Our dealers keep asking for a hospital delivery robot: a locked cabinet that drives itself from the pharmacy to the wards with drugs, infusions and samples. Staff sign for the goods on a screen on the robot. We'd build about 200 a year. It's a mid-priced machine, so buyers do compare, but a breakdown on a ward hurts us more than a dearer part. We're a sheet-metal and machining shop with a few fitters. There's no money for steel moulds or dies, and dealers repair on site with hand tools.

It carries 100 kg in all, spread over the cabinet floor if need be, or up to 25 kg on a shelf. I want 170 litres or more, and the hospitals' 300 x 400 mm trays must go in. It does 1.2 m/s on the level, climbs and holds on a 5 degree ramp fully loaded, and works 8 hours on a charge. It has to pass a 700 mm door, turn round inside a 1 m circle, stay under 1.45 m tall so people see over it, and weigh no more than 120 kg empty. Floors are smooth but get mopped, with dips and swells of up to 15 mm and lift gaps of 25 mm.

Patients share the corridors, so it must notice people all round and stop within 1.2 m from full speed, loaded, on a wet floor. The doors stay locked without power and against a hard pull, but staff with a key can still open them. They must also be able to push a dead robot out of the way for a quarter of an hour. Everything gets wiped with disinfectant, and the cargo space should disinfect itself between runs. It charges by itself at our dock, whose two contacts sit 123 and 159 mm above the floor and give 10 A.

---

**Grip on a wet ramp**

The hardest case is the loaded robot on the ramp. I take 200 kg gross. A 5 degree slope pulls with 200 × 9.81 × sin 5° = 171 N, and rolling at 2% adds 39 N, so the driven wheels must push with 210 N. A mopped floor gives a friction of about 0.3, so those wheels need 700 N on them.

The turning circle settles where they go. With the driven axle in the middle, the farthest point is the corner of the nose, and the body turns within 2 × (√(198² + 339²) + 56) = 897 mm. If I move the axle back to the rear castors, 295 mm, the same corner sweeps a 1.44 m circle. So there are two driven wheels in the middle and four castors near the corners.

Six rigid wheels would leave the driven pair hanging in a dip. Driven wheels on springs alone need the full 700 N even when the robot is empty. At 90 kg, or 883 N, that leaves about 46 N on each castor. I therefore put each driven wheel and the rear castor behind it on one rocker, pivoted 200 mm behind the axle, so that the wheel takes a share of the payload. A spring over the axle adds a constant part: 4.2 N/mm, pressed from 120 to 80 mm, gives 168 N. I estimate 770 N on the driven pair when loaded, still to be weighed. The rocker swings 4.5 degrees each way, which is 200 × sin 4.5° = 15.7 mm at the wheel. The body sinks by about a fifth of a dip, so the wheel follows almost 20 mm. A 75 mm castor drops only 2 mm into a 25 mm gap.

Each wheel needs 210 × 0.085 / 2 = 8.9 N m to climb, and about 13 N m to speed up at 0.5 m/s² on the way. I choose a direct-drive motor inside a 170 mm wheel, rated 10 N m with a 25 N m peak. At 135 rpm it gives 1.2 m/s. A geared motor on the axle line would have only the 65 mm between chassis wall and tyre, because the battery fills the middle. The axle stands still and is hollow for the leads. With three times a 385 N wheel load, 38 mm outside the rocker, the section at its flat sees about 68 MPa, even doubled for the notch only a third of what tempered 42CrMo4 bears in fatigue. Two 6004 bearings carry the wheel. A spring-applied brake of 16 N m in each hub holds 2 × 16 / 0.085 = 376 N against the slope's 171 N.

**A low base, a dark slot, a light cabinet**

The chassis is a 5 mm steel plate with two 3 mm walls beside the battery, laser cut, bent and welded. Steel is cheap to weld here, and its weight is low down. The pack, 25.6 V and 40 Ah, slides in between the walls. Drivers, safety relay and computer hang on the outside of the walls with their sockets facing outward, where a dealer can reach them once the covers are off.

One laser scanner at the nose would leave the rear blind. Two at opposite corners, each seeing 270 degrees, see all the way round the robot at shin height, but they need a free slot at their height. So the cabinet stands on four 20 mm posts, with 35 mm between the deck and the cabinet's floor pan. At each post one M8 screw from above goes through sill, post and deck into a nut in the chassis. A black liner hides posts and cables and stays inside each scanner's blind quarter.

Above that I use a frame of aluminium box section with a stainless lining and a 1.5 mm aluminium skin. The skin is about 1.24 m², which is 5 kg in aluminium and nearly 15 kg in steel. The 30 × 80 × 3 sills are far from their limit: the whole 1,000 N at one end, 132 mm past a post, gives 132 N m / 8.4 cm³ = 16 MPa at the post's holes, and 6063-T6 yields at 170. Their height makes room for sensors and cables under the cargo floor.

A door in the end would put one tray behind the other. Along the side, two trays stand next to each other. A single leaf there would sweep some 0.67 m into the corridor, while two leaves sweep 0.30 m each. Each leaf is a bonded box of two sheets on rails and stiles, on three hinges whose pins sit in blind bores. A friction stay must hold it on the ramp: 18 N on two faces at a friction of 0.25 drags with 9 N, which at a 96 mm lever gives 0.86 N m wide open, against roughly 0.6 N m from the slope. The bolts are sprung shut and driven open by motors. A key on the roof draws both through Bowden cables.

The cargo floor, liner and shelves are stainless 304, which stands up to disinfectant if chlorine is rinsed off. A shelf with 250 N on it loads its front and back lips with 125 N × 658 mm / 8, about 76 MPa, where 304 yields at 205. An 18 W ultraviolet tube stands in the back wall and lights only when both door switches are closed.

Base covers, roof and screen housing are ABS, vacuum formed and trimmed on the router. At 200 a year a forming tool pays and an injection mould doesn't. It asks for draft, round edges and bonded-in bosses. Rockers and pivot forks are milled and hub shells turned; both start from bar and need no moulds or dies. Motors, brakes, castors, sensors, locks and hinges are bought.

**Cables and the way in**

Motor leads leave the hollow axle, hang in a bow that follows the rocker, and pass a clamp under the chassis. One trunk rises through the deck and behind the liner to the roof. Each base cover ends in a single plug on a long loop, so it is drawn 380 mm off and then unplugged.

The fitters build the rockers on the bench and screw them on from below, then add electrics, battery and deck, and test the bare base. Cabinet, covers, roof and doors follow. To change the battery, the front cover and the camera bracket come off and the pack slides out forward.

**Against the brief**

- Payload: 100 kg met when spread in trays: each of four floor runners sees 250 N × 296 mm / 8 / 96 mm³ = 96 MPa of 170. A heavy point load in the middle of the floor isn't covered. Shelves: 25 kg each, met; that is for both trays together.
- Volume: 403 × 662 × 719 mm, 192 litres, met. Two 300 × 400 trays fit side by side on paper, with about 2 mm to spare in depth. Tolerances can use that up, so the hospitals' trays must be measured, and the liner's back set further out if they bind.
- Speed: 135 rpm × π × 0.17 m = 1.2 m/s, met.
- Ramp: met on a dry floor, where a friction of about 0.6 doubles the grip; too close to call on a mopped one, and missed there with the load far forward. Mopped, the tyres give 220 to 230 N, while holding needs 171 N and climbing 210 N. A load far forward takes away the margin for climbing and most of that for holding: to be tested. The driven tyres need a tread with more wet grip, chosen by that test; it may wear sooner.
- Shift: 110 W × 8 h = 880 Wh of 1,024 Wh with a new pack, but the 110 W isn't shown: the electrics are rated at some 90 W, and driving loaded adds 39 N × 1.2 m/s = 47 W before losses. The mean must be metered on a round, and the pack enlarged if it is higher; even at 110 W, once it has lost 14% it needs a top-up at the dock.
- Size: 508 wide, so 96 mm a side in a 700 door; 897 mm circle; 1,283 mm tall. All met.
- Mass: 90 kg, an estimate; met, to be weighed.
- Floors: dips, swells and lift gaps met.
- Stopping: 0.3 × 770 / 200 gives 1.15 m/s², so 0.62 m plus 0.18 m of reaction. Braking unloads the driven wheels, so I allow 1 m: met on paper, to be tested.
- Noticing people: missed. Coverage is all round, but the scanners that fit the slot aren't certified safety scanners, and that is the weakest point of the design. The foam bumper guards only the nose, and alone stops the robot only from a creep. Certified safety scanners must replace these; they are bigger and dearer, so the slot has to be worked out anew. The model that follows has neither these scanners, nor driven tyres with more wet grip, nor the wider, ballasted base that I call for below; all three hold up its release.
- Doors: locked without power and openable by key, met. The hard pull is to be tested.
- Pushing a dead robot: a 24 V, 0.4 Ah standby pack holds 9.6 Wh. Relay and both lifted brakes draw about 12 W, so half an hour is safe, at up to 0.5 m/s: met. If the relay or a brake coil fails, the robot must be lifted onto a dolly. That is up to 190 kg, so a dolly with its own jack, rated 250 kg, comes with each hospital's first robot.
- Wiping: no loose cables outside. A cloth can't clean the 98 holes of an open grille, so the front cover has none, and the speaker's in the rear cover lies under a smooth film; cooling and the speaker's loudness are to be tested. The scanner slot is hard to reach with a cloth, as it opens only 23 mm high and runs up to 145 mm deep, so a flat wiper 15 mm thick comes with each robot. The ABS, the film, the camera windows and the lenses are to be tested with the hospitals' disinfectants. Door panels, ceiling and floor runners are bare aluminium, which chlorine and alkaline cleaners attack; they must be coated or become stainless. Disinfection of the cargo space: to be tested, as shelves and trays cast shadows. The screen therefore asks at unloading whether the trays are out, and the tube waits until staff confirm it; spots still dark need a second tube.
- Dock: strips at 123 and 159 mm, 2.5 mm² leads for the 10 A, met.
- Signing: on a 10.1 inch touch screen, met. Finding its own way: to be tested with its software.
- Hand-tool service: met for the battery, the electrics and complete rockers. The tyres are bonded to the hubs, so a worn one is shop work. Cost: not costed; parts and shop hours must be added up before release. Breakdowns: an endurance run, loaded, must show what fails first.

Two more trade-offs come with a narrow, tall body. Empty, it tips at about 883 × 0.174 / 1.175 = 130 N pushed sideways at the roof. A leaning patient can do that, so a safe stand among patients is missed. The base must widen to let the castors move outward, and ballast go in low; how much is to be worked out within the door, the circle and 120 kg, and the ramp, the stop and the shift worked out again for up to 220 kg. And a hard stop in reverse unloads the trailing castors, so it backs only at a creep: the safety relay, which monitors the wheels' direction too, stops it above 0.15 m/s. From there a stop can raise its centre of gravity by only 0.15² / (2 × 9.81) = 1.1 mm, far too little to tip it.

design.py (build123d, millimetres) builds the pieces and their assembly, and ends with product, the parts list, where each made piece names the folder of its shop programs. Its other words: bodies: what moves as one, the first standing still; joins: how the copies of a body hold; joints: a tree, each at 0 in the pose drawn; stops: copies that meet at the end of a range; loops: pins that close a linkage; rolls: how it runs on the floor; springs: their two ends; cables: drawn only; order: each copy with the way it comes from, and how far; show: about six seconds of the product at work; along: threaded on before the wire is fixed; carries: the load of its use; yearly: how many are made in a year; spec: the ratings, loads, sizes and flows of such a product; drives: what moves each axis; tools: tool points with their payload. Part 1 of 5:

FILE: design.py
"""Hospital delivery robot: a locked cargo cabinet on a differential-drive base.

x runs across to the right, y forward, z up, from the floor under the middle of the drive axle.
The charging end is the rear; the doors and the screen face left.
"""

import functools
import math

from build123d import *


SIDES = ENDS = (-1, 1)  # left and right; rear and front
CORNERS = [(s, e) for s in SIDES for e in ENDS]

# ---- Body
WIDTH, LENGTH, CORNER = 500, 740, 50
SIDE, END = WIDTH / 2, LENGTH / 2
BAND_LOW, BAND_TOP = 300, 370
SKIN_LOW, SKIN_TOP, SKIN = 371, 1150, 1.5
ROOF_LOW, ROOF_TOP, ROOF_WALL, ROOF_EDGE, ROOF_DRAFT = 1151, 1175, 3.3, 18, 8
SEAM = 2
EDGE_BREAK = 0.3  # on cut edges that a hand meets
SKIN_PLAY = 1  # between the skin and the frame's rims, taken up by foam pads; the band lies on the rims

# ---- Base covers
COVER_LOW, COVER_HEM, COVER_TOP = 72, 100, 270
COVER_WALL, COVER_EDGE, COVER_DRAFT = 3.1, 12, 3  # draft for the forming tool
COVER_RIM, COVER_RIM_R = 32, 20
HEM_END, HEM_SIDE = (135, 165), (250, 275)  # where the hem falls to the rear corners, in x and in y
NOTCH_TOP, NOTCH_HALF, NOTCH_R = 180, (75, 47), 8
EYE_Z, EYE = 212, (84, 14)
PANE = (96, 24, 2)
LIGHT_X, LIGHT_Z, LIGHT_H = (118, 230), 237, 10
GRILLE_AT, GRILLE_COUNT, GRILLE_PITCH, GRILLE_D = (-134, 154), (14, 7), 6, 3
GRILLE_FILM = (93, 51, 0.2)  # laps 6 over the holes all round
REAR_STOP_AT, RESET_AT, SOCKET_AT = (123, 189), (169, 191), (123, 125)
PANEL_HOLE, PANEL_THREAD = 22.3, 22  # IEC 60947-5-1 mounting hole
RESET_D = 12
STOP_HEAD, STOP_STROKE, STOP_COLLAR = 40, 4, 4
BOSS, BOSS_SET_IN = (24, 22, 16), 14
BOSS_SIDE_Y, BOSS_END_X = 122, 95
SKIRT_X, SKIRT_HALF, SKIRT_LOW, SKIRT_TAB = 245.5, 215, 62, 150
SKIRT_SCREWS = [(228, e * y) for e in ENDS for y in (165, 200)]
BUMPER_FROM, BUMPER_Z, BUMPER_T, RAIL_T = 258, (56, 98), 12, 2
BUMPER_NOSE = 31  # its depth at the front, where it leads the hinges by 14.5 and the skin by 25
SWITCH_WINDOW, SWITCH_Z, WINDOW_CUTTER = (144, 48), 223, 40  # on the left, across the covers' seam

# ---- Chassis
PLATE_LOW, PLATE_T = 100, 5
PLATE_TOP = PLATE_LOW + PLATE_T
PLATE_INSET = (10, 8)
PLATE_X, PLATE_Y, PLATE_R = SIDE - PLATE_INSET[0], END - PLATE_INSET[1], 42
WELL_X, WELL_HALF, LEAD_BAY = 121, 94, (111, 30)  # the bay beside the axle's end: its edge in x, its half length
ARCH_X, ARCH_HALF, ARCH_TOP, ARCH_T = 236, 101, 196, 2
CONTROL_X, CONTROL_Y, CONTROL_PANEL, CONTROL_BARREL = -226, 34, (156, 58), 9  # main switch and brake release
KEY_BARREL, KEY_SLOT = 14, (8, 2, 15)
WALL_X, WALL_T, WALL_HALF, WALL_TOE = 110, 3, 325, 20
LEDGE_X, LEDGE_HALF = 165, 222
BULKHEAD_Y, BULKHEAD_H = 200, 120
GUSSET_X, GUSSET_H = 215, (28, 8)
DECK_LOW, DECK_T, DECK_INSET = 272, 5, 18
DECK_TOP = DECK_LOW + DECK_T
DECK_SCREWS = [(s * 135, e * 90) for s, e in CORNERS]
CORE, CORE_T = (340, 450, 34), 1
WAYS, WAY_Z = (-150, 0, 150), 245  # the cable ways through the walls
TRUNK_AT, RISER_AT, MOTOR_WAY = (0, -90), (55, -349), (195, 175)
BIG_WAY, SMALL_WAY, LEAD_WAY = 30, 20, 8.5
BRACKET_Y, BRACKET_HALF, BRACKET_FOOT, BRACKET_TOP = 330, 70, 30, 226
BRACKET_SCREWS = [(s * 58, 312) for s in SIDES]

# ---- Castors
CASTOR_X, CASTOR_Y, CASTOR_D, CASTOR_W, TRAIL = 174, 295, 75, 28, 25
CASTOR_PLATE, CASTOR_HOLES = (77, 67, 3), [(s * 30, e * 25) for s, e in CORNERS]

# ---- Suspension
# On each side a rocker carries the drive wheel and the rear castor. The body stands on the rigid front castors and on the pivots, which lie behind the middle of the rear door,
# and a spring over each axle gives the wheels their grip: together they bear 560 N empty and 770 N laden. With all 100 kg behind the rear door the front castors still
# bear 310 N, stay down to 1.5 m/s2, and keep 30 N in a start up the 5 degree ramp. The swing follows a ridge or a hollow of 20.
TRACK, WHEEL_D, WHEEL_W = 400, 170, 50
AXLE_Z = WHEEL_D / 2
PIVOT_Y, PIVOT_Z, SWING = -200, 66, 4.5
ARM_X, ARM_W, ARM_BOSS, ARM_PAD, ARM_HEAD, ARM_BELLY = 147, 30, 14, 108, 30, 63
TAIL_Y, TAIL_LOW, TAIL_SCREWS = (-260, -227), 75, (-251, -236)
OUTRIGGER_T, OUTRIGGER_GAP = 10, 6
PIN_D, PIN_PLAY, BUSH_D, BUSH_L, BUSH_FLANGE = 12, 0.04, 14, 12, (20, 1)
FORK_GAP, CHEEK, FORK_L, FORK_H, FORK_BRIDGE = ARM_W + 2 * BUSH_FLANGE[1] + 0.4, 12, 40, PLATE_LOW - PIVOT_Z + ARM_BOSS, 8
FORK_W = FORK_GAP + 2 * CHEEK
FORK_SCREWS = [(s * (FORK_GAP + CHEEK) / 2, e * 14) for s, e in CORNERS]
PIN_HEAD = (18, 3)
CLIP_D, CLIP_T, CLIP_PLAY = 9, 1.1, 0.3  # DIN 6799
CAP, CAP_SCREW_Y, CAP_GAP = (ARM_W, 58, 12), 19, 1
# At the ends of the swing buffer and droop ring are squeezed by 2; arm, screws and leads stay clear of all else at twice that.
BUFFER_Y, BUFFER_D, BUFFER_H, BUFFER_STUD, BUFFER_GAP = -65, 20, 8, 8, 8.5
SADDLE = PLATE_LOW - BUFFER_H - BUFFER_GAP  # the arm's top under the buffer
DROOP_Y, DROOP_SLEEVE, DROOP_HOLE, DROOP_RING, DROOP_WASHER = -120, (10, 50), 16, (28, 8), (30, 3)
SPRING_D, SPRING_WIRE, SPRING_COILS, SPRING_FREE = 30, 3, 10, 120
SEAT_T, SEAT_SPIGOT, SEAT_PEG = 3, (23.5, 6), (7, 4)
SPRING_Z = (ARM_PAD + SEAT_T, ARCH_TOP - ARCH_T - SEAT_T)

# ---- Hub drive, along its axis, outward from the middle of the tyre
AXLE_D, AXLE_END, AXLE_BORE, AXLE_FLAT, COLLAR_D, HUB_D, LEAD_HOLE = 20, -71, 10, 8, 27, 24, 8
BEARING_D, BEARING_W, RING_D = 42, 12, (27, 27.6)  # 6004, clearance C3
# The standing inner rings slide on the axle (g6). The outer rings turn under the load, and are pressed in (N7): at their low limit they stay tight to 37 K of rise, and the hub warms by 20.
JOURNAL, BEARING_SEAT = AXLE_D - 0.01, BEARING_D - 0.03
INNER_BEARING, OUTER_BEARING = -27, 23
SHIM_D, SHIM_T = 26, 1  # DIN 988
BOSS_Z = INNER_BEARING + BEARING_W  # the end of the lid's boss and the encoder ring's face
COLLAR_Z = BOSS_Z + SHIM_T
WEB_Z, BRAKE_Z = -4, 16.5  # the faces of the stator carrier's hub
LEAD_Z = (COLLAR_Z + WEB_Z) / 2
KEY, KEY_Z, KEY_DEPTH = (8, 7, 18), 6, 4  # ISO 773
STATOR_D, STATOR_BORE, STACK, WINDING, SLOTS = 117, 84, (-13, 11), 4.5, 18
CARRIER_BORE, CARRIER_LIP = 77, 88
ROTOR_D, ROTOR_BORE, ROTOR_Z = 132, 118, (-14, 12)
RIM_D, RIM_LIP, SHELL_ROOM, SHELL_FACE, SHELL_BOSS = 150, 154, 120, 28.5, (130, 40)
RELIEF, HUB_CAP, MANDREL_SEAT = (34, 1), (22, 4), 14
LID_T, LID_SPIGOT, BEARING_BOSS, LID_BOSS_OUT, LID_BORE = 4, 6, 52, (48, -35), 26
SEAL_D, SEAL_W = 30, 5
CORD, CORD_BORE, GROOVE_D, GROOVE_W = 2, 128, 128.7, 2.7
GROOVE_Z = -WHEEL_W / 2 + LID_SPIGOT / 2
LID_CIRCLE, LID_SCREWS, LID_THREAD = 141, 6, 10
# The brake's own spacers set its gap, and its disc floats on a toothed hub, so no size of the wheel enters the gap and no spring force its bearings.
# Two faces at a radius of 47 and a friction of 0.35 give 16 N m from 490 N of springs; the coil pulls 780 N when the gap has worn to 0.3.
BRAKE_D, BRAKE_BORE, BRAKE_L, BRAKE_GAP, BRAKE_CIRCLE, BRAKE_THREAD, BRAKE_LEAD = 116, 56, 11, 0.15, 68, 10, (0, 33)
ARMATURE_T, LINING, LINING_T, COUNTER_T, BRAKE_SPACER, SPACER_CIRCLE = 3, (84, 104), 2.5, 2, 5, 110
ARMATURE_Z = BRAKE_Z + BRAKE_L + BRAKE_GAP
LINING_Z = ARMATURE_Z + ARMATURE_T
SPLINE, SPLINE_TEETH, SPLINE_W, SPLINE_L = (70, 76), 12, 8, 4.5
DISC_Z, DISC_CIRCLE, DISC_PLAY = 36, 61, 0.2
ENCODER_RING, ENCODER_GAP, ENCODER_X, ENCODER_EARS, ENCODER_THREAD = 62, 1, -30, 11, 6
GLUE_PLAY, PRESS, FIT_PLAY, LEAD_IN = 0.1, 0.06, 0.08, 0.5

# ---- Electrics in the base
BATTERY, PAD = (208, 320, 125), (50, 280, 6)
STRAP_W, STRAP_T, STRAP_FOOT, PAD_SQUEEZE = 60, 2, 24, 2
STRAP_SCREWS, STRAP_TONGUE = [(s * 18, 177) for s in SIDES], 207
BATTERY_PORTS = {"plus": -88, "minus": -68, "control minus": -48, "charge plus": 42, "charge minus": 57, "socket": 72, "CAN": 88}  # in x, on its front
PORT, PORT_Z, SOCKET_H = (13, 16), 200, 5
MODULE, MODULE_AT, MODULE_EARS, SOCKET_PITCH = (104, 75, 32), (175, 180), [(s * 58, 0) for s in SIDES], 17
SOCKET_GRID = [(SOCKET_PITCH * (i - 2.5), 24 * k) for k in (1, 0, -1) for i in range(6)]
DRIVER_SOCKETS = {**dict(zip(("plus", "minus", "plus on", "minus on", "speed", "enable"), SOCKET_GRID)), "motor": (-34, -24), "encoder": (-4, -24), "CAN": (17, -24), "CAN on": (38, -24)}
RELAY_SOCKETS = dict(zip(("rear stop", "roof stop", "computer", "release", "left enable", "contactor", "reset", "rear scanner", "left speed", "left brake", "right speed", "right enable",
                          "slope", "spare", "supply", "front scanner", "bumper", "right brake"), SOCKET_GRID))
COMPUTER, COMPUTER_Y, COMPUTER_EARS = (150, 88, 44), -198, [(s * 83, -s * 30) for s in SIDES]
COMPUTER_SOCKETS = dict(zip(("power", "control", "relay", "rear scanner", "trunk", "front scanner", "front camera", "rear camera", "CAN", "hub", "service", "speaker"),
                            [(20 * i + 4, 26 * k) for k in (1, 0, -1) for i in range(4)]))
SOCKETS = {"motor": (26, 13), "Ethernet": (16, 14), "small": (14, 12)}
FAN, FAN_X, FAN_HOLES, FAN_BORE, FAN_THREAD = (60, 25), -42, [(s * 25, e * 25) for s, e in CORNERS], 57, 8
FUSE_AT, GEAR_EARS = (-178, 243), [(s * 33, 0) for s in SIDES]
CONTACTOR_AT, RESISTOR_AT, RESISTOR_EARS = (-60, 222), (58, 212), [(s * 20, 0) for s in SIDES]  # in y and z, on the right wall
TILT_AT, TILT = (-270, 150), (28, 24, 16)  # in y and z, on the right wall
STANDBY_AT, STANDBY, STANDBY_SOCKETS = (198, -151), (54, 46, 38), {name: (k * SOCKET_PITCH, -10) for k, name in enumerate(("in", "out", "key"), -1)}
# A cover's leads, as they lie at the rear: a clamp on the cover, a loop, and one plug under the deck
LOOM_CLAMP, LOOM_CLAMP_H, LOOM_EYE, LOOM_TURN = (95, -332, 243), 26, (30, 6), -105
COUPLING_AT, COUPLING, COUPLING_EARS, PLUG, PLUG_IN = (187, -298), (24, 18, 48), [(0, e * 16) for e in ENDS], (30, 12, 32), 10
SCANNER_AT, SCANNER_Z, SCANNER_HOLES = (185, 305), 241, [(-20, -20), (20, 20)]  # beam 47 above its foot
SHELF_X, SHELF_Y, SHELF_T = (120, 215), (226, 255, 335), 2
SHELF_SCREWS = [(140, 236), (195, 236)]
CAMERA, CAMERA_HOLES = (90, 25, 25), 22.5
TRIPOD_D, TRIPOD_PITCH, TRIPOD_L, TRIPOD_DEPTH, TRIPOD_HOLE = 6.35, 1.27, 9.5, 7, 6.8  # 1/4-20 UNC in a camera's foot
BLOCK_Y, BLOCK_Z, BLOCK_HALF, BLOCK_SCREWS = 358, (106, 184), (77, 50), [(s * 50, 138) for s in SIDES]
STRIP, STRIP_Z, STRIP_SUNK, STRIP_SCREW = (76, 14, 5), (123, 159), 2, 22
SPACER_D, SPACER_HOLE, LUG_T = 8, 8.5, 0.8
BOARD_T, BOARD_LIFT = 1.6, 9
POWER_BOARD, POWER_BOARD_AT = (160, 84), (0, -254)
POWER_HOLES = [(s * 75, e * 37) for s, e in CORNERS]
POWER_PLUGS = {"supply": (-60, 33), "computer": (-40, 33), "control": (-22, 33), "trunk": (-4, 33), "fan": (14, 33), "front lights": (32, 33), "relay": (52, 33),
               "left light": (-52, -35), "right light": (34, -35), "reset lamp": (52, -35)}
MOTOR_CLAMP, RISER_CLAMP_Z = (119, 110, 76), (640, 980)

# ---- Cabinet frame
POST_X, POST_Y, POST_D, POST_SPIGOT = 148, 200, 20, (14, 4)
POSTS = [(s * POST_X, e * POST_Y) for s, e in CORNERS]
PAN_LOW, PAN_T, PAN_RIM, PAN_SILL = 312, 2, 386, 367
PAN_TOP = PAN_LOW + PAN_T
TUBE, TUBE_WALL, SILL_H = 30, 3, 80
BAY_Y, BAY_RIGHT, SEAL_X, JAMB_Y = 332, 185, -218, 346
UPRIGHT_Y = BAY_Y + TUBE / 2
FLOOR_LOW = PAN_TOP + SILL_H
FLOOR_TOP = FLOOR_LOW + SKIN
FLOOR_SCREW_Y, FLOOR_LIP, FLOOR_TAB, SILL_CAP_T = (-270, -100, 100, 270), 25, 5, 5
FLOOR_SCREWS = [(s * POST_X, y) for s in SIDES for y in FLOOR_SCREW_Y]
RUNNER, RUNNER_X, RUNNER_RAMP = (16, 6), (-200, 180), 30
HATCH, HATCH_LAP, HATCH_SEAL = (240, 130), 20, (1, 0.8)  # the seal: free and squeezed
HATCH_SCREWS = [(k * HATCH[0] / 2, e * (HATCH[1] + HATCH_LAP) / 2) for e in ENDS for k in (-1, 0, 1)]
CEILING, CEILING_T, CEILING_RIM = 1115, 2, 1148
CEILING_TOP = CEILING + CEILING_T
SPLICE_Y, SPLICE_Z, SPLICE_EDGE, SPLICE_T = (295, UPRIGHT_Y), (337, 377), 12, 3
ANGLE, ANGLE_T, ANGLE_W, ANGLE_HOLES = 50, 4, 26, (20, 38)
LINER_T, LINER_R, LINER_GAP = 0.8, 4, 1
LEVELS = [520 + 120 * k for k in range(5)]
SHELF_LEVELS = LEVELS[1::2]
TRAY_X, TRAY_HALF, TRAY_T, TRAY_LIP, STUD_D, STUD_DROP = (-205, 178), 329, 1.2, 26, 12, 15
HOOK_LIP, HOOK, HOOK_TILT = 33, 16, 5
SKIN_PAD, SKIN_PAD_AT, SKIN_PAD_Z = (100, 12, 1.5), (95, 170), (379, 1138)
SILL_WAY_Z, HUB_AT, HUB_EARS = 350, (0, 60), [(0, e * 48) for e in ENDS]

# ---- Band, skin and doors
DOOR_X, DOOR_LOW, DOOR_TOP, DOOR_GAP, RETURN = -168, 378, 1144, 7, 35
BAND_SCREW_Z, BAND_SCREW_X, BAND_SCREW_Y, SILL_SCREW_X = 332, 97, 170, -182
SONAR_D, CORNER_SONAR_Z, PANEL_SONAR_Z = 16, 346, (386, 762)
SIDE_EYE_Y, SIDE_EYE_Z, SIDE_EYE_D = 272, 339, 28
REAR_EYE_Z, REAR_EYE_D = 1122, 48
HINGE_Z, HINGE_OUT, HINGE_L, HINGE_MID, HINGE_PIN, KNUCKLE, LEAF_T, OPENING = (460, 855, 1030), 5.5, 70, 30, 5, 10, 3, 110
LEAF_Y, FRAME_LEAF_SCREWS, DOOR_LEAF_SCREWS = 353, (-26, 26), (-5, 5)
PIN_ENDS = (4 - HINGE_L / 2, HINGE_L / 2 - 2)  # the floor of the knuckle's blind bore, and the sunk end of the pin
HINGE_BLOCK, HINGE_THREAD = (-236, 348, 20), 13  # its tip in x, its inner face in y, its height
DOOR_RAIL, DOOR_RAIL_Y, MEETING_GAP = 25, (6, 318), 4
PANEL_X = -SIDE + SKIN + DOOR_RAIL
DOOR_FACE = PANEL_X + SKIN
GASKET_W, GASKET_T, GASKET_Z = 10, 6, (381, 1133)  # squeezed to 4
PULL_AT, PULL, PULL_SCREWS = (56, 900), (34, 110), [(0, e * 40) for e in ENDS]
BOLT_X, BOLT_Y, BOLT, BOLT_OUT, BOLT_STROKE, LOCK_EARS = -190, 40, (20, 10), 15, 12, [(0, e * 21) for e in ENDS]
LOCK_W, LOCK_H, LOCK_FOOT, LOCK_SETTING = 32, 49, 8, 3  # a lock is set that far either way in x
PLUNGER, BOLT_RAMP = (28, 16, 6), (19, 10)  # the guide's length, the head's width and height; the ramp's run and rise
KEEPER_Z, KEEPER_W, KEEPER_T, KEEPER_PITCH, LOCK_RAIL_Z = 1108, 36, 3, 18, 1091
SHROUD_X, SHROUD_L, SHROUD_T, SHROUD_Z = -193, 34, 1.2, (1097, 1112)
STAY_PIN, STAY_GUIDE, STAY_W, STAY_T, STAY_PLAY, STAY_RIVET = (-209, 190), (-178, 184), 18, 2, 0.2, 5
STAY_Z = KEEPER_Z + STAY_PLAY / 2
GUIDE_D, GUIDE_WASHER, NYLON_T = 8, (12, 1), 1.6
WAVE_T, WAVE_FREE, WAVE_FITTED, WAVE_DRAWN = 0.25, 1.6, 0.8, 1  # the wave washer's strip, and its heights
NECK_END, WAVE_SEAT = STAY_Z - NYLON_T, STAY_Z + STAY_T + NYLON_T + WAVE_FITTED
SWITCH_AT, SWITCH_EARS, MAGNET_Z = (-205, 92), [(0, e * 15) for e in ENDS], 1107
LAMP_Z, LAMP_WINDOW, LAMP_DEPTH, LAMP_TUBE, LAMP_WAY = 760, (58, 642), 45, (26, 590), (210, 0)  # T8
LAMP_EARS = [(s * 38, k * 300) for s in SIDES for k in (-1, 0, 1)]

# ---- Roof
POD_TOE, POD_HALF, POD_SLOPE, POD_FACE, POD_DEPTH = -222, 130, 36, 178, 66
POD_WALL, POD_EDGE, POD_CORNER, POD_DRAFT = 3, 6, 14, 3
STAND_T, STAND_TOE, STAND_LIP = 2, -175, 24
POD_SCREWS = [(x, e * 90) for x in (-163, -125) for e in ENDS]
POD_WAY = (-135, 40, 120)  # x, width, length
GLASS, SCREEN, SCREEN_AT = (165, 245, 2), (149, 229, 7), 88  # a 10.1 inch panel
TAPE_T = 0.8  # the screen's foam tape
BEACON_AT, BEACON_D = 13, 12
ROOF_STOP_AT = (-138, 255)
READER_AT, READER_LEAD, RELEASE_AT, RELEASE_DEPTH = (-170, -225), 10, (-190, 175), 34
BROW, BROW_Y, BROW_WALL, BROW_SCREWS, BROW_WAY = (312, 42, 28), 322, 2.5, [(s * 135, 0) for s in SIDES], 66
BROW_CAMERA_Y = BROW_Y + 5
PILLARS, PILLAR_D = [(s * 90, e * 270) for s, e in CORNERS] + [(-144, e * 108) for e in ENDS] + [(120, 0)], 22
AERIALS = [(150, e * 120) for e in ENDS]
PLAYER_AT, PLAYER, PLAYER_EARS = (20, 90), (110, 80, 24), [(s * 62, 0) for s in SIDES]
LOCK_BOARD, LOCK_BOARD_AT = (110, 90), (-30, -90)
LOCK_HOLES = [(s * 50, e * 40) for s, e in CORNERS]
LOCK_PLUGS = {"supply": (30, -37), "lamp": (8, -37), "rear lock": (-14, -37), "rear switch": (-34, -37),
              "player": (30, 37), "beacon": (8, 37), "front lock": (-14, 37), "front switch": (-34, 37)}

# ---- Fasteners
PITCH = {3: 0.5, 4: 0.7, 5: 0.8, 6: 1, 8: 1.25}
CLEAR = {3: 3.4, 4: 4.5, 5: 5.5, 6: 6.6, 8: 9}
LOOSE = {4: 5.2, 5: 6.4}  # in wrapped sheets, where bends add up
SLEEVE, BARB = 0.5, 1.6  # by which a rubber sleeve, and its barb behind the panel, are larger than their hole
THREAD_DEPTH = 17
RIVET_NUT_D, RIVET_NUT_L = {4: 6.1, 5: 7}, {4: 8, 5: 9}  # as set
WASHER = (8.4, 16, 1.6)  # ISO 7089 M8
INSERT_D, INSERT_L, CLINCH_D, STANDOFF_D, SINK_D, WIDE_SINK_D = 5, 8, 5.4, 4.2, 9, 11.2
CLINCH = {4: (CLINCH_D, 7.9, 2), 6: (8.7, 11, 4), 8: (10.5, 12.7, 5.5)}  # shank, body and height

UP, DOWN, RIGHT, LEFT, AHEAD, BACK = (0, 0, 1), (0, 0, -1), (1, 0, 0), (-1, 0, 0), (0, 1, 0), (0, -1, 0)
ON_FLOOR = (Align.CENTER, Align.CENTER, Align.MIN)
CUT = Mode.SUBTRACT


# ================================================================ Sketches and features


def outline(corners, plane=Plane.XY):
    """A face through corners (u, v) or (u, v, radius)."""
    turn = sum(a[0] * b[1] - a[1] * b[0] for a, b in zip(corners, [*corners[1:], corners[0]]))
    with BuildSketch(plane) as face:
        Polygon(*[tuple(c[:2]) for c in (corners if turn > 0 else corners[::-1])], align=None)
        for u, v, *radius in corners:
            if radius and radius[0]:
                fillet(face.vertices().sort_by_distance((u, v, 0))[0], radius[0])
    return face.sketch


def section(points, t, plane=Plane.XY):
    """Bent sheet in section, lying to the left of points (u, v) or (u, v, inside radius); the radius is t unless given."""
    ways = [(Vector(*b[:2]) - Vector(*a[:2])).normalized() for a, b in zip(points, points[1:])]
    near, far = [], []
    for (u, v, *radius), a, b in zip(points, [ways[0], *ways], [*ways, ways[-1]]):
        r, turn = (radius or [t])[0], a.cross(b).Z
        across = Vector(-a.Y - b.Y, a.X + b.X) * (t / (1 + a.dot(b)))
        radii = (0, 0) if abs(turn) < 1e-6 else (r + t, r) if turn > 0 else (r, r + t)
        near.append((u, v, radii[0]))
        far.append((u + across.X, v + across.Y, radii[1]))
    return outline(near + far[::-1], plane)


def pad(size, at=(0, 0), r=0, plane=Plane.XY):
    """A rectangle with round corners, or a slot if they meet."""
    with BuildSketch(plane) as face:
        with Locations(tuple(at)):
            if 2 * r >= min(size[:2]):
                SlotOverall(max(size[:2]), min(size[:2]), rotation=90 * (size[1] > size[0]))
            elif r:
                RectangleRounded(*size[:2], r)
            else:
                Rectangle(*size[:2])
    return face.sketch


def level(z):
    return Plane.XY.offset(z)


def across(y):
    """The plane with x and z as its axes; its normal points to the rear."""
    return Plane.XZ.offset(-y)


def along(x):
    """The plane with y and z as its axes; its normal points to the right."""
    return Plane.YZ.offset(x)


def ring(d, count, start=0):
    return [(d / 2 * math.cos(a), d / 2 * math.sin(a)) for a in (math.radians(start + 360 * k / count) for k in range(count))]


def around(centre, points):
    return [(centre[0] + u, centre[1] + v) for u, v in points]


def block(xs, ys, zs, mode=Mode.ADD):
    with Locations((sum(xs) / 2, sum(ys) / 2, sum(zs) / 2)):
        Box(abs(xs[1] - xs[0]), abs(ys[1] - ys[0]), abs(zs[1] - zs[0]), mode=mode)


def rods(plane, points, d, length, mode=Mode.ADD):
    """Round bosses that stand on the plane; a negative length goes against its normal."""
    with Locations(plane.offset(min(length, 0))), Locations(*[tuple(p) for p in points]):
        Cylinder(d / 2, abs(length), align=ON_FLOOR, mode=mode)


def holes(plane, points, d, depth):
    rods(plane, points, d, depth, CUT)


def tapped(plane, points, d, depth):
    """Blind threads, drilled three pitches deeper."""
    holes(plane, points, d, depth)
    holes(plane, points, round(d - PITCH[d], 1), depth + math.copysign(3 * PITCH[d], depth))


def sunk(plane, points, depth, d=4):
    """Countersunk holes for ISO 10642 M4 or M5, from the plane against its normal."""
    with Locations(plane), Locations(*[tuple(p) for p in points]):
        CounterSinkHole(CLEAR[d] / 2, (SINK_D if d == 4 else WIDE_SINK_D) / 2, depth, 90)


def turn_up(profile, mode=Mode.ADD):
    """A body of revolution about z, from corners (diameter, z) or (diameter, z, radius)."""
    revolve(outline([(d / 2, *rest) for d, *rest in profile], Plane.XZ), Axis.Z, mode=mode)


def turn_solid(profile, mode=Mode.ADD):
    """The same, filled to the axis."""
    turn_up([(0, profile[0][1]), *profile, (0, profile[-1][1])], mode)


def groove(root, d, ends):
    turn_up([(root, ends[0]), (d, ends[0]), (d, ends[1]), (root, ends[1])], CUT)


def flange(out, reach, span, t, z, rim):
    """A flange bent from a sheet between z and z + t: its outside lies at reach in the direction out, its edge at the height rim."""
    plane = Plane(origin=(0, 0, 0), x_dir=out, z_dir=Vector(out).cross(Vector(UP)))
    ends = sorted(v * (plane.z_dir.X + plane.z_dir.Y) for v in span)
    root = reach - 3 * t
    points = [(root, z), (reach, z), (reach, rim)] if rim > z else [(reach, rim), (reach, z + t), (root, z + t)]
    extrude(section(points, t, plane.offset(ends[0])), ends[1] - ends[0])


def break_edges(body, t, size, where=lambda edge: True):
    """Breaks the cut edges along both faces of a sheet of thickness t; the holes' rims are drawn square"""
    cut = body.faces().filter_by(lambda face: 2 * face.area < t * sum(e.length for e in face.edges()))
    rims = cut.edges()
    if size:
        chamfer([e for e in (body.faces() - cut).edges() if e in rims and not e.is_closed and where(e)], size)


@functools.cache
def tub(low, top, draft, edge, inset, size=(WIDTH, LENGTH), corner=CORNER, at=(0, 0)):
    """A plan drawn up with draft to a rounded top edge; inset gives the face that far inside."""
    with BuildPart() as body:
        extrude(pad([v - 2 * inset for v in size], at, corner - inset, level(low)), top - inset - low, taper=draft)
        fillet(body.faces().sort_by(Axis.Z)[-1].edges(), edge - inset)
    return body.part


def base_form(inset=0):
    return tub(COVER_LOW, COVER_TOP, COVER_DRAFT, COVER_EDGE, inset)


def roof_form(inset=0):
    return tub(ROOF_LOW, ROOF_TOP, ROOF_DRAFT, ROOF_EDGE, inset)


def lean(z):
    """How far the base cover's wall has drawn in at the height z."""
    return (z - COVER_LOW) * math.tan(math.radians(COVER_DRAFT))


def rear_wall(x, z, depth=0):
    """A place on the rear cover's wall, or that deep in it, with z pointing out."""
    return Pos(x, -END + lean(z), z) * Rot(90 - COVER_DRAFT, 0, 0) * Pos(0, 0, -depth)


def corner_place(s, e, z):
    """The middle of an upright corner of the band, with z pointing out."""
    out = Vector(s, e, 0).normalized()
    return Plane(origin=Vector(s * (SIDE - CORNER), e * (END - CORNER), z) + out * (CORNER - SKIN_PLAY), z_dir=out)


# ================================================================ Chassis

BOSS_SEATS = [(s * (SIDE - COVER_WALL - BOSS_SET_IN), BOSS_SIDE_Y) for s in SIDES] + [(s * BOSS_END_X, END - COVER_WALL - BOSS_SET_IN) for s in SIDES]
CASTORS = [(s * CASTOR_X, e * CASTOR_Y) for s, e in CORNERS]
FRONT_CASTOR_HOLES = [p for c in CASTORS[1::2] for p in around(c, CASTOR_HOLES)]
GEAR_SCREWS = around(FUSE_AT, GEAR_EARS) + around(STANDBY_AT, [p[::-1] for p in GEAR_EARS])
UNDER_DECK = SHELF_SCREWS + around(COUPLING_AT, COUPLING_EARS)
OUTRIGGER_X, OUTRIGGER_Y = (ARM_X - ARM_W / 2, CASTOR_X + 40), (-CASTOR_Y - 35, -CASTOR_Y + 39)
TONGUE_Y = BUFFER_Y + 12  # the plate reaches this far into the wheel's well, over the buffer
WELL = [(SIDE, WELL_HALF), (WELL_X, WELL_HALF, 10), (WELL_X, LEAD_BAY[1] + 10, 5), (*LEAD_BAY, 5), (LEAD_BAY[0], -LEAD_BAY[1] / 2, 5), (WELL_X, -LEAD_BAY[1], 5), (WELL_X, TONGUE_Y, 5),
        (ARM_X + 12, TONGUE_Y, 5), (ARM_X + 16, TONGUE_Y - 20, 5), (ARM_X + 24, TONGUE_Y - 29, 4), (ARM_X + 24, -WELL_HALF, 4), (SIDE, -WELL_HALF)]
TAIL_EDGE = PIVOT_Y - FORK_L / 2 - 1
TAIL_WINDOW = [(WELL_X, TAIL_EDGE, 5), (ARM_X + 21, TAIL_EDGE, 5), (OUTRIGGER_X[1] + OUTRIGGER_GAP, OUTRIGGER_Y[1] + OUTRIGGER_GAP, 10),
               (OUTRIGGER_X[1] + OUTRIGGER_GAP, OUTRIGGER_Y[0] - OUTRIGGER_GAP, 10), (WELL_X, OUTRIGGER_Y[0] - OUTRIGGER_GAP, 10)]


def make_chassis_plate(edge=EDGE_BREAK):
    """Carries rockers, front castors and electrics; z = 0 is its underside"""
    with BuildPart() as plate:
        extrude(pad((2 * PLATE_X, 2 * PLATE_Y), r=PLATE_R), PLATE_T)
        for s in SIDES:
            for opening in (WELL, TAIL_WINDOW):
                extrude(outline([(s * x, *rest) for x, *rest in opening]), PLATE_T, mode=CUT)
            holes(Plane.XY, around((s * ARM_X, PIVOT_Y), FORK_SCREWS) + [(s * ARM_X, y) for y in (BUFFER_Y, DROOP_Y)], 6, PLATE_T)
            holes(Plane.XY, [(s * MOTOR_WAY[0], MOTOR_WAY[1])], BIG_WAY, PLATE_T)
            holes(Plane.XY, [(s * x, y) for x, y in SKIRT_SCREWS], 4, PLATE_T)
        holes(Plane.XY, FRONT_CASTOR_HOLES, CLEAR[6], PLATE_T)
        holes(Plane.XY, STRAP_SCREWS + [(x, e * y) for x, y in BRACKET_SCREWS for e in ENDS], 5, PLATE_T)
        holes(Plane.XY, [(x, e * y) for x, y in BOSS_SEATS for e in ENDS], CLEAR[5], PLATE_T)
        holes(Plane.XY, GEAR_SCREWS, 4, PLATE_T)
        holes(Plane.XY, around(POWER_BOARD_AT, POWER_HOLES), STANDOFF_D, PLATE_T)
        break_edges(plate, PLATE_T, edge)
    return plate.part


def make_chassis_wall():
    """A girder beside the battery; its ledge takes the deck and two posts. Both walls have the holes for either side's electrics"""
    under = DECK_LOW - WALL_T
    shoulder = under - WALL_T - 6
    with BuildPart() as wall:
        web = [(-WALL_HALF, PLATE_TOP), (WALL_HALF, PLATE_TOP), (WALL_HALF, PLATE_TOP + WALL_TOE, 10), (LEDGE_HALF, shoulder), (-LEDGE_HALF, shoulder), (-WALL_HALF, PLATE_TOP + WALL_TOE, 10)]
        extrude(outline(web, along(WALL_X)), -WALL_T)
        extrude(section([(WALL_X, shoulder), (WALL_X, under), (LEDGE_X, under)], WALL_T, across(0)), LEDGE_HALF, both=True)
        holes(level(under), [(POST_X, e * POST_Y) for e in ENDS], CLINCH[8][0], WALL_T)
        holes(level(under), [p for p in DECK_SCREWS if p[0] > 0], CLINCH[6][0], WALL_T)
        holes(along(WALL_X), [(y, WAY_Z) for y in WAYS], BIG_WAY, -WALL_T)
        holes(along(WALL_X), [p for e in ENDS for p in around((e * MODULE_AT[0], MODULE_AT[1]), MODULE_EARS)] + around(RESISTOR_AT, RESISTOR_EARS) + around(TILT_AT, RESISTOR_EARS), 3, -WALL_T)
        holes(along(WALL_X), around((-COMPUTER_Y, MODULE_AT[1]), COMPUTER_EARS) + around(CONTACTOR_AT, GEAR_EARS), 4, -WALL_T)
    return wall.part


def make_bulkhead():
    """Ties the two walls together behind the battery, and holds the strap's tongue down in a notch"""
    with BuildPart() as bulkhead:
        extrude(pad((2 * (WALL_X - WALL_T), BULKHEAD_H), (0, BULKHEAD_H / 2)), WALL_T)
        extrude(pad((STRAP_W + 2, 2 * STRAP_T + 0.8), r=1), WALL_T, mode=CUT)
    return bulkhead.part


def make_pivot_gusset():
    """Carries a rocker's pivot to the wall, in line with the bulkhead"""
    with BuildPart() as gusset:
        extrude(outline([(WALL_X + 6, 0), (GUSSET_X, 0), (GUSSET_X, GUSSET_H[1], 3), (WALL_X, GUSSET_H[0]), (WALL_X, 6)]), WALL_T)
    return gusset.part


def make_wheel_arch():
    """Keeps the tyre's spray off the electrics; its top, welded to the wall, takes the rocker's spring"""
    y, top = ARCH_HALF - ARCH_T, ARCH_TOP - ARCH_T
    with BuildPart() as arch:
        extrude(section([(-y, PLATE_TOP), (-y, top), (y, top), (y, PLATE_TOP)], ARCH_T, along(WALL_X)), ARCH_X - WALL_X)
        holes(level(top), [(ARM_X, 0)], SEAT_PEG[0], ARCH_T)
    return arch.part


def make_switch_panel():
    """Stands on the left arch, behind the covers' window, with the main switch and the brake release; y is the height over the arch"""
    half, high = CONTROL_PANEL[0] / 2, CONTROL_PANEL[1]
    with BuildPart() as panel:
        extrude(outline([(-half, 0), (half, 0), (half, high, 8), (-half, high, 8)]), WALL_T)
        holes(Plane.XY, [(e * CONTROL_Y, SWITCH_Z - ARCH_TOP) for e in ENDS], PANEL_HOLE, WALL_T)
    return panel.part


def nose_line(out):
    """The chassis' edge round the nose, that far outside it."""
    x, y, r = PLATE_X + out, PLATE_Y + out, PLATE_R + out
    return [(-x, BUMPER_FROM), (-x, y, r), (x, y, r), (x, BUMPER_FROM)]


def make_bumper_rail(edge=EDGE_BREAK):
    """Backs the switch edge"""
    with BuildPart() as rail:
        extrude(section(nose_line(0), RAIL_T, level(BUMPER_Z[0])), PLATE_TOP - 1 - BUMPER_Z[0])
        break_edges(rail, RAIL_T, edge)
    return rail.part


def make_end_bracket():
    """Holds a depth camera at each end, and the charging block at the rear"""
    with BuildPart() as bracket:
        extrude(section([(-BRACKET_Y, BRACKET_TOP), (-BRACKET_Y, PLATE_TOP), (-BRACKET_Y + BRACKET_FOOT, PLATE_TOP)], WALL_T, along(0)), BRACKET_HALF, both=True)
        holes(level(PLATE_TOP), [(x, -y) for x, y in BRACKET_SCREWS], CLEAR[5], WALL_T)
        holes(across(-BRACKET_Y), [(s * CAMERA_HOLES, EYE_Z) for s in SIDES], CLEAR[3], -WALL_T)
        holes(across(-BRACKET_Y), BLOCK_SCREWS, CLEAR[5], -WALL_T)
        extrude(pad((2 * STRIP_SCREW + 18, STRIP_Z[1] - STRIP_Z[0] + 16), (0, sum(STRIP_Z) / 2), 3, across(-BRACKET_Y)), -WALL_T, mode=CUT)
    return bracket.part


def block_outline():
    return outline([(s * half, z, 6) for s in SIDES for half, z in list(zip(BLOCK_HALF, BLOCK_Z))[::s]])


def strip_pocket(z):
    return pad((STRIP[0] + 0.4, STRIP[1] + 0.4), (0, z), STRIP[1], level(BLOCK_Y - BRACKET_Y))


def make_charging_block():
    """Insulates the two charging strips; their screws clamp through brass spacers, not through the plastic. z = 0 is its back, y the height over the floor."""
    thick = BLOCK_Y - BRACKET_Y
    with BuildPart() as body:
        extrude(block_outline(), thick)
        for z in STRIP_Z:
            extrude(strip_pocket(z), -STRIP_SUNK, mode=CUT)
        holes(Plane.XY, [(s * STRIP_SCREW, z) for s in SIDES for z in STRIP_Z], SPACER_HOLE, thick)
        tapped(Plane.XY, BLOCK_SCREWS, 5, THREAD_DEPTH)
    return body.part


def make_charging_strip():
    with BuildPart() as strip:
        extrude(pad(STRIP, r=STRIP[1]), STRIP[2])
        sunk(level(STRIP[2]), [(s * STRIP_SCREW, 0) for s in SIDES], STRIP[2])
    return strip.part


def make_battery_strap():
    """Presses the battery down through a foam pad; its tongue goes under the bulkhead, its foot is screwed at the front, and it draws the battery out with it"""
    y, top = BATTERY[1] / 2 + 1, BATTERY[2] + PAD[2] - PAD_SQUEEZE
    with BuildPart() as strap:
        foot = y + STRAP_T + STRAP_FOOT
        extrude(section([(-STRAP_TONGUE, 0), (-y, 0), (-y, top), (y, top), (y, 0), (foot, 0)], STRAP_T, along(0)), STRAP_W / 2, both=True)
        holes(Plane.XY, STRAP_SCREWS, CLEAR[5], STRAP_T)
    return strap.part


def make_deck():
    """The dark floor of the scanner slot, open at the two corners where the scanners stand."""
    x, y, r = SIDE - DECK_INSET, END - DECK_INSET, CORNER - DECK_INSET
    half = [(x, -y, r), (x, SHELF_Y[1], 5), (SHELF_X[0], SHELF_Y[1], 5), (SHELF_X[0], y, 5)]
    with BuildPart() as deck:
        extrude(outline(half + [(-u, -v, r) for u, v, r in half]), DECK_T)
        holes(Plane.XY, POSTS, POST_SPIGOT[0], DECK_T)
        holes(Plane.XY, DECK_SCREWS, CLEAR[6], DECK_T)
        holes(Plane.XY, [(e * u, e * v) for u, v in UNDER_DECK for e in ENDS], 4, DECK_T)
        holes(Plane.XY, [TRUNK_AT], BIG_WAY, DECK_T)
    return deck.part


def make_slot_liner():
    """Hides the posts and the trunk inside the scanner slot."""
    x, y = CORE[0] / 2 - 2 * CORE_T, CORE[1] / 2 - 2 * CORE_T
    with BuildPart() as liner:
        extrude(pad((2 * x, 2 * y)), CORE_T)
        for s in SIDES:
            flange((s, 0, 0), CORE[0] / 2, (-y, y), CORE_T, 0, CORE[2])
            flange((0, s, 0), CORE[1] / 2, (-x, x), CORE_T, 0, CORE[2])
        holes(Plane.XY, POSTS, POST_D + 3, CORE_T)
        holes(Plane.XY, DECK_SCREWS, CLEAR[6], CORE_T)
        holes(Plane.XY, [TRUNK_AT], BIG_WAY + 10, CORE_T)
    return liner.part


def make_scanner_shelf():
    """Hangs a scanner under the deck, with its beam in the slot"""
    with BuildPart() as shelf:
        under, low = DECK_LOW - SHELF_T, SCANNER_Z - SHELF_T
        steps = [(SHELF_Y[0], under), (SHELF_Y[1] - SHELF_T, under), (SHELF_Y[1] - SHELF_T, low), (SHELF_Y[2], low)]
        extrude(section(steps, SHELF_T, along(SHELF_X[0])), SHELF_X[1] - SHELF_X[0])
        holes(level(under), SHELF_SCREWS, CLEAR[4], SHELF_T)
        holes(level(low), around(SCANNER_AT, SCANNER_HOLES), CLEAR[3], SHELF_T)
        holes(level(low), [SCANNER_AT], 18, SHELF_T)
    return shelf.part


def post_profile():
    d, low = POST_SPIGOT[0] - 0.3, -POST_SPIGOT[1]
    return [(d - 2 * LEAD_IN, low), (d, low + LEAD_IN), (d, 0), (POST_D, 0), (POST_D, PAN_LOW - DECK_TOP)]


def make_post():
    """Carries the cabinet across the slot; its spigot sits in the deck, and one screw from above draws sill, post and deck onto the chassis"""
    with BuildPart() as post:
        turn_solid(post_profile())
        holes(level(-POST_SPIGOT[1]), [(0, 0)], CLEAR[8], PAN_LOW - DECK_TOP + POST_SPIGOT[1])
    return post.part


# ================================================================ Suspension

ARM_UNDER = AXLE_Z - AXLE_FLAT + CAP_GAP


def arm_side():
    low, neck = PIVOT_Z - ARM_BOSS, TONGUE_Y + 5
    profile = [(ARM_HEAD, ARM_UNDER), (ARM_HEAD, ARM_PAD, 8), (-ARM_HEAD - 3, ARM_PAD, 10), (neck, SADDLE, 8), (TAIL_Y[1], SADDLE, 8), (TAIL_Y[1], PLATE_LOW), (TAIL_Y[0], PLATE_LOW),
               (TAIL_Y[0], TAIL_LOW + 5, 3), (TAIL_Y[0] + 10, TAIL_LOW, 8), (PIVOT_Y - 24, low, 12), (PIVOT_Y + 18, low, 20), (PIVOT_Y + 50, ARM_BELLY, 30), (neck, ARM_BELLY, 12), (-ARM_HEAD - 4, ARM_UNDER, 8)]
    return outline(profile, along(-ARM_W / 2)) - pad((AXLE_D + FIT_PLAY, 3 * AXLE_D), (0, AXLE_Z - AXLE_D), AXLE_D, along(-ARM_W / 2))


def make_arm():
    """Rocker: the axle lies in its head, under the spring, and the rear castor hangs from its tail; its saddle meets the buffer, its belly the droop ring"""
    face = along(-ARM_W / 2)
    with BuildPart() as arm:
        extrude(arm_side(), ARM_W, dir=RIGHT)
        holes(face, [(PIVOT_Y, PIVOT_Z)], BUSH_D, ARM_W)
        chamfer([e for e in arm.edges().filter_by(GeomType.CIRCLE) if abs(e.radius - BUSH_D / 2) < 1e-3], LEAD_IN)
        tapped(level(ARM_UNDER), [(0, e * CAP_SCREW_Y) for e in ENDS], 6, THREAD_DEPTH)
        tapped(level(PLATE_LOW), [(0, y) for y in TAIL_SCREWS], 8, -THREAD_DEPTH)
        holes(level(ARM_PAD), [(0, 0)], SEAT_PEG[0], -SEAT_PEG[1] - 2)
        holes(level(SADDLE), [(0, DROOP_Y)], DROOP_HOLE, ARM_BELLY - SADDLE)
    return arm.part


def seat_profile():
    (peg, long), (spigot, high) = (SEAT_PEG[0] - 0.3, SEAT_PEG[1]), SEAT_SPIGOT
    return [(peg - 2 * LEAD_IN, -long), (peg, LEAD_IN - long), (peg, 0), (SPRING_D, 0), (SPRING_D, SEAT_T), (spigot, SEAT_T), (spigot, SEAT_T + high)]


def make_spring_seat():
    """Centres an end of the spring; the spring, which never goes slack, keeps its peg in the arm or the arch"""
    with BuildPart() as seat:
        turn_solid(seat_profile())
    return seat.part


def make_rocker_spring():
    return make_sleeve(SPRING_D - 2 * SPRING_WIRE, SPRING_D, 0, SPRING_Z[1] - SPRING_Z[0])


def make_castor_bracket():
    """Reaches out from a rocker's tail over the rear castor; it is turned over for the left side"""
    (inner, outer), (rear, front), face = OUTRIGGER_X, OUTRIGGER_Y, level(-OUTRIGGER_T / 2)
    with BuildPart() as bracket:
        extrude(outline([(inner, TAIL_Y[1], 4), (inner + ARM_W, TAIL_Y[1], 10), (outer, front, 10), (outer, rear, 8), (inner, rear, 8)], face), OUTRIGGER_T)
        holes(face, around((CASTOR_X, -CASTOR_Y), CASTOR_HOLES), 6, OUTRIGGER_T)
        holes(face, [(ARM_X, y) for y in TAIL_SCREWS], CLEAR[8], OUTRIGGER_T)
    return bracket.part


def make_axle_cap():
    """Drawn against the axle's flat, it takes the motor's torque"""
    with BuildPart() as cap:
        extrude(pad(CAP), CAP[2])
        holes(Plane.XY, [(0, e * CAP_SCREW_Y) for e in ENDS], CLEAR[6], CAP[2])
    return cap.part


def make_pivot_fork():
    """Holds the pivot pin at both ends; z = 0 lies against the chassis, to which it is screwed from below"""
    drop = PIVOT_Z - PLATE_LOW
    with BuildPart() as fork:
        extrude(pad((FORK_W, FORK_L)), -FORK_H)
        block((-FORK_GAP / 2, FORK_GAP / 2), (-FORK_L, FORK_L), (-FORK_H, -FORK_BRIDGE), CUT)
        with Locations(along(FORK_W / 2)), Locations((0, drop)):
            CounterSinkHole(PIN_D / 2, PIN_D / 2 + LEAD_IN, FORK_W, 90)
        holes(Plane.XY, FORK_SCREWS, CLEAR[6], -FORK_H)
        holes(level(-FORK_H), [((FORK_GAP + CHEEK) / 2, 0)], 5, FORK_H + drop)
    return fork.part


CLIP_GROOVE = (-FORK_W - CLIP_PLAY - CLIP_T - 0.05, -FORK_W - CLIP_PLAY)


def pin_profile():
    d, tip, (head, high) = PIN_D - PIN_PLAY, CLIP_GROOVE[0] - 3, PIN_HEAD
    return [(d - 2, tip), (d, tip + 1), (d, 0), (head, 0), (head, high - 1), (head - 2, high)]


def make_pivot_pin():
    """z = 0 is the underside of its head; a clip and a set screw keep it"""
    with BuildPart() as pin:
        turn_solid(pin_profile())
        groove(CLIP_D, PIN_D, CLIP_GROOVE)
    return pin.part


# ================================================================ Hub drive; +x points to the floor

CLAMP_Z = ARM_X - TRACK / 2
FLAT_Z = (CLAMP_Z - CAP[0] / 2 - 0.2, CLAMP_Z + CAP[0] / 2 + 0.2)
AXLE_TIP = OUTER_BEARING + BEARING_W

AXLE_BORE_END = LEAD_Z + LEAD_HOLE / 2 + 0.5
KEYWAY_TOP = HUB_D / 2 + KEY[1] - KEY_DEPTH + 0.3
CORD_GROOVE = (GROOVE_Z - GROOVE_W / 2, GROOVE_Z + GROOVE_W / 2)
LID_FACE = -WHEEL_W / 2
BRAKE_SCREWS, DISC_SCREWS = ring(BRAKE_CIRCLE, 4, 45), ring(DISC_CIRCLE, 6, 30)
ENCODER_SCREWS = [(ENCODER_X, s * ENCODER_EARS) for s in SIDES]


def axle_profile():
    hub, c = HUB_D + PRESS, LEAD_IN
    return [(JOURNAL - 4 * c, AXLE_END), (JOURNAL, AXLE_END + 2 * c), (JOURNAL, COLLAR_Z), (COLLAR_D, COLLAR_Z), (COLLAR_D, WEB_Z), (hub, WEB_Z), (hub, BRAKE_Z), (HUB_D - 0.4, BRAKE_Z + 2),
            (HUB_D - 0.4, OUTER_BEARING), (JOURNAL, OUTER_BEARING), (JOURNAL, AXLE_TIP - c), (JOURNAL - 2 * c, AXLE_TIP)]


def make_axle():
    """Fixed axle: a flat for the cap, a keyway for the stator, a bore for the leads, and a seat in its tip for the mandrel that guides the rim on"""
    with BuildPart() as axle:
        turn_solid(axle_profile())
        holes(level(AXLE_END), [(0, 0)], AXLE_BORE, AXLE_BORE_END - AXLE_END)
        holes(along(-COLLAR_D), [(0, LEAD_Z)], LEAD_HOLE, 2 * COLLAR_D)
        holes(level(AXLE_TIP), [(0, 0)], AXLE_BORE, -MANDREL_SEAT)
        block((AXLE_FLAT, AXLE_D), (-AXLE_D, AXLE_D), FLAT_Z, CUT)
        extrude(pad((KEY[0], KEY[2]), (0, KEY_Z), KEY[0], along(HUB_D / 2 - KEY_DEPTH)), KEY[1], mode=CUT)
    return axle.part


def carrier_profiles():
    """Outside and inside."""
    seat, c = STATOR_BORE - GLUE_PLAY, LEAD_IN
    return ([(seat - 2 * c, STACK[0]), (seat, STACK[0] + c), (seat, STACK[1]), (CARRIER_LIP, STACK[1]), (CARRIER_LIP, BRAKE_Z)],
            [(CARRIER_BORE, STACK[0]), (CARRIER_BORE, WEB_Z), (HUB_D + 2 * c, WEB_Z), (HUB_D, WEB_Z + c), (HUB_D, BRAKE_Z)])


def make_stator_carrier():
    """Keyed to the axle; stator on its rim, encoder head in its recess, brake on its outer face"""
    outside, inside = carrier_profiles()
    with BuildPart() as carrier:
        turn_solid(outside)
        turn_solid(inside, CUT)
        block((0, KEYWAY_TOP), (-KEY[0] / 2, KEY[0] / 2), (WEB_Z, BRAKE_Z), CUT)
        holes(level(WEB_Z), BRAKE_SCREWS, CLEAR[4], BRAKE_Z - WEB_Z)
        holes(level(WEB_Z), [BRAKE_LEAD], LEAD_WAY, BRAKE_Z - WEB_Z)
        tapped(level(WEB_Z), ENCODER_SCREWS, 3, ENCODER_THREAD)
    return carrier.part


def shell_profiles():
    """Outside and inside."""
    c, b, (boss, end) = LEAD_IN, EDGE_BREAK, SHELL_BOSS
    return ([(RIM_D - 2 * c, LID_FACE), (RIM_D, LID_FACE + c), (RIM_D, WHEEL_W / 2), (RIM_LIP, WHEEL_W / 2), (RIM_LIP, SHELL_FACE - b), (RIM_LIP - 2 * b, SHELL_FACE),
             (boss, SHELL_FACE), (boss, end - 4), (boss - 8, end)],
            [(ROTOR_D + 2 * c, LID_FACE), (ROTOR_D, LID_FACE + 2 * c), (ROTOR_D, ROTOR_Z[1]), (SHELL_ROOM, ROTOR_Z[1]), (SHELL_ROOM, OUTER_BEARING), (BEARING_D + 2 * c, OUTER_BEARING),
             (BEARING_SEAT, OUTER_BEARING + c), (BEARING_SEAT, AXLE_TIP), (RELIEF[0], AXLE_TIP), (RELIEF[0], AXLE_TIP + RELIEF[1])])


def make_hub_shell():
    """The wheel's rim and the motor's outer case, with the outer bearing's seat and a pocket round it for the brake, whose screws the thread lock seals; a cap closes the mandrel's hole"""
    outside, inside = shell_profiles()
    with BuildPart() as shell:
        turn_solid(outside)
        turn_solid(inside, CUT)
        groove(BEARING_BOSS, SHELL_ROOM, (OUTER_BEARING, DISC_Z))
        tapped(level(LID_FACE), ring(LID_CIRCLE, LID_SCREWS), 4, LID_THREAD)
        holes(level(SHELL_BOSS[1]), [(0, 0)], HUB_CAP[0], -HUB_CAP[1])
        sunk(level(SHELL_BOSS[1]), DISC_SCREWS, SHELL_BOSS[1] - DISC_Z)
    return shell.part


def lid_profiles():
    """Outside and inside."""
    c, b, spigot, back, face = LEAD_IN, EDGE_BREAK, ROTOR_D - FIT_PLAY, LID_FACE - LID_T, LID_FACE + LID_SPIGOT
    boss, (nose, end), floor = BEARING_BOSS - GLUE_PLAY, LID_BOSS_OUT, INNER_BEARING - RELIEF[1]
    return ([(nose - 2 * b, end), (nose, end + b), (nose, back), (RIM_D - 2 * b, back), (RIM_D, back + b), (RIM_D, LID_FACE),
             (spigot, LID_FACE), (spigot, face - c), (spigot - 2 * c, face), (boss, face), (boss, BOSS_Z - c), (boss - 2 * c, BOSS_Z)],
            [(SEAL_D + 2 * c, end), (SEAL_D, end + c), (SEAL_D, end + SEAL_W), (LID_BORE, end + SEAL_W), (LID_BORE, floor), (RELIEF[0], floor), (RELIEF[0], INNER_BEARING),
             (BEARING_SEAT, INNER_BEARING), (BEARING_SEAT, BOSS_Z - c), (BEARING_D + 2 * c, BOSS_Z)])


def make_hub_lid():
    """Closes the motor on a spigot with an O-ring; holds the inner bearing and the shaft seal"""
    outside, inside = lid_profiles()
    with BuildPart() as lid:
        turn_solid(outside)
        turn_solid(inside, CUT)
        groove(GROOVE_D, RIM_D, CORD_GROOVE)
        holes(level(LID_FACE), ring(LID_CIRCLE, LID_SCREWS), CLEAR[4], -LID_T)
    return lid.part


# ================================================================ Base covers

GRILLE = [(GRILLE_AT[0] + (i - (GRILLE_COUNT[0] - 1) / 2) * GRILLE_PITCH, GRILLE_AT[1] + (k - (GRILLE_COUNT[1] - 1) / 2) * GRILLE_PITCH) for k in range(GRILLE_COUNT[1]) for i in range(GRILLE_COUNT[0])]
NOTCH = [(-NOTCH_HALF[0], COVER_HEM), (-NOTCH_HALF[1], NOTCH_TOP, NOTCH_R), (NOTCH_HALF[1], NOTCH_TOP, NOTCH_R), (NOTCH_HALF[0], COVER_HEM)]
WALL_CUT, UNDER_HEM = 36, 2 * COVER_LOW - COVER_HEM


def light_slot(s, grow=0):
    return pad((LIGHT_X[1] - LIGHT_X[0] + 2 * grow, LIGHT_H + 2 * grow), (s * sum(LIGHT_X) / 2, LIGHT_Z), LIGHT_H + grow, across(-END))


def top_opening():
    return pad((WIDTH - 2 * COVER_RIM, LENGTH - 2 * COVER_RIM), r=COVER_RIM_R, plane=level(COVER_TOP))


def switch_window(s):
    """Its plan, at its lower edge: a disc cutter runs along the wall."""
    return pad((WINDOW_CUTTER, SWITCH_WINDOW[0]), (s * (SIDE + 2), 0), WINDOW_CUTTER, level(SWITCH_Z - SWITCH_WINDOW[1] / 2))


def end_hem():
    """What is trimmed off the end wall: the hem's rise and the charging notch."""
    foot = 2 * HEM_END[1] - HEM_END[0]
    return outline([(-foot, UNDER_HEM), (-HEM_END[0], COVER_HEM, NOTCH_R), *NOTCH, (HEM_END[0], COVER_HEM, NOTCH_R), (foot, UNDER_HEM)], across(-END))


@functools.cache
def half_cover():
    """What both halves share: the formed shell, the camera slot and two light slots."""
    outside, inside = base_form(), base_form(COVER_WALL)
    with BuildPart() as cover:
        add(outside)
        add(inside, mode=CUT)
        split(bisect_by=across(-SEAM / 2))
        extrude(top_opening(), -2 * COVER_WALL, mode=CUT)
        extrude(pad(EYE, (0, EYE_Z), EYE[1], across(-END)), -WALL_CUT, mode=CUT)
        for s in SIDES:
            extrude(light_slot(s), -WALL_CUT, mode=CUT)
    return cover.part


def make_rear_cover():
    with BuildPart() as cover:
        add(half_cover())
        extrude(end_hem(), -WALL_CUT, mode=CUT)
        extrude(outline([(-HEM_SIDE[1], COVER_LOW), (-HEM_SIDE[0], COVER_HEM), (0, COVER_HEM), (0, COVER_LOW)], along(0)), WIDTH, both=True, mode=CUT)
        holes(across(-END), GRILLE, GRILLE_D, -WALL_CUT)
        holes(across(-END), [REAR_STOP_AT, SOCKET_AT], PANEL_HOLE, -WALL_CUT)
        holes(across(-END), [RESET_AT], RESET_D, -WALL_CUT)
        extrude(switch_window(-1), SWITCH_WINDOW[1], mode=CUT)
    return cover.part


def make_front_cover():
    """Drawn as the rear half lies; it ends above the bumper"""
    with BuildPart() as cover:
        add(half_cover())
        split(bisect_by=level(COVER_HEM))
        extrude(switch_window(1), SWITCH_WINDOW[1], mode=CUT)
    return cover.part
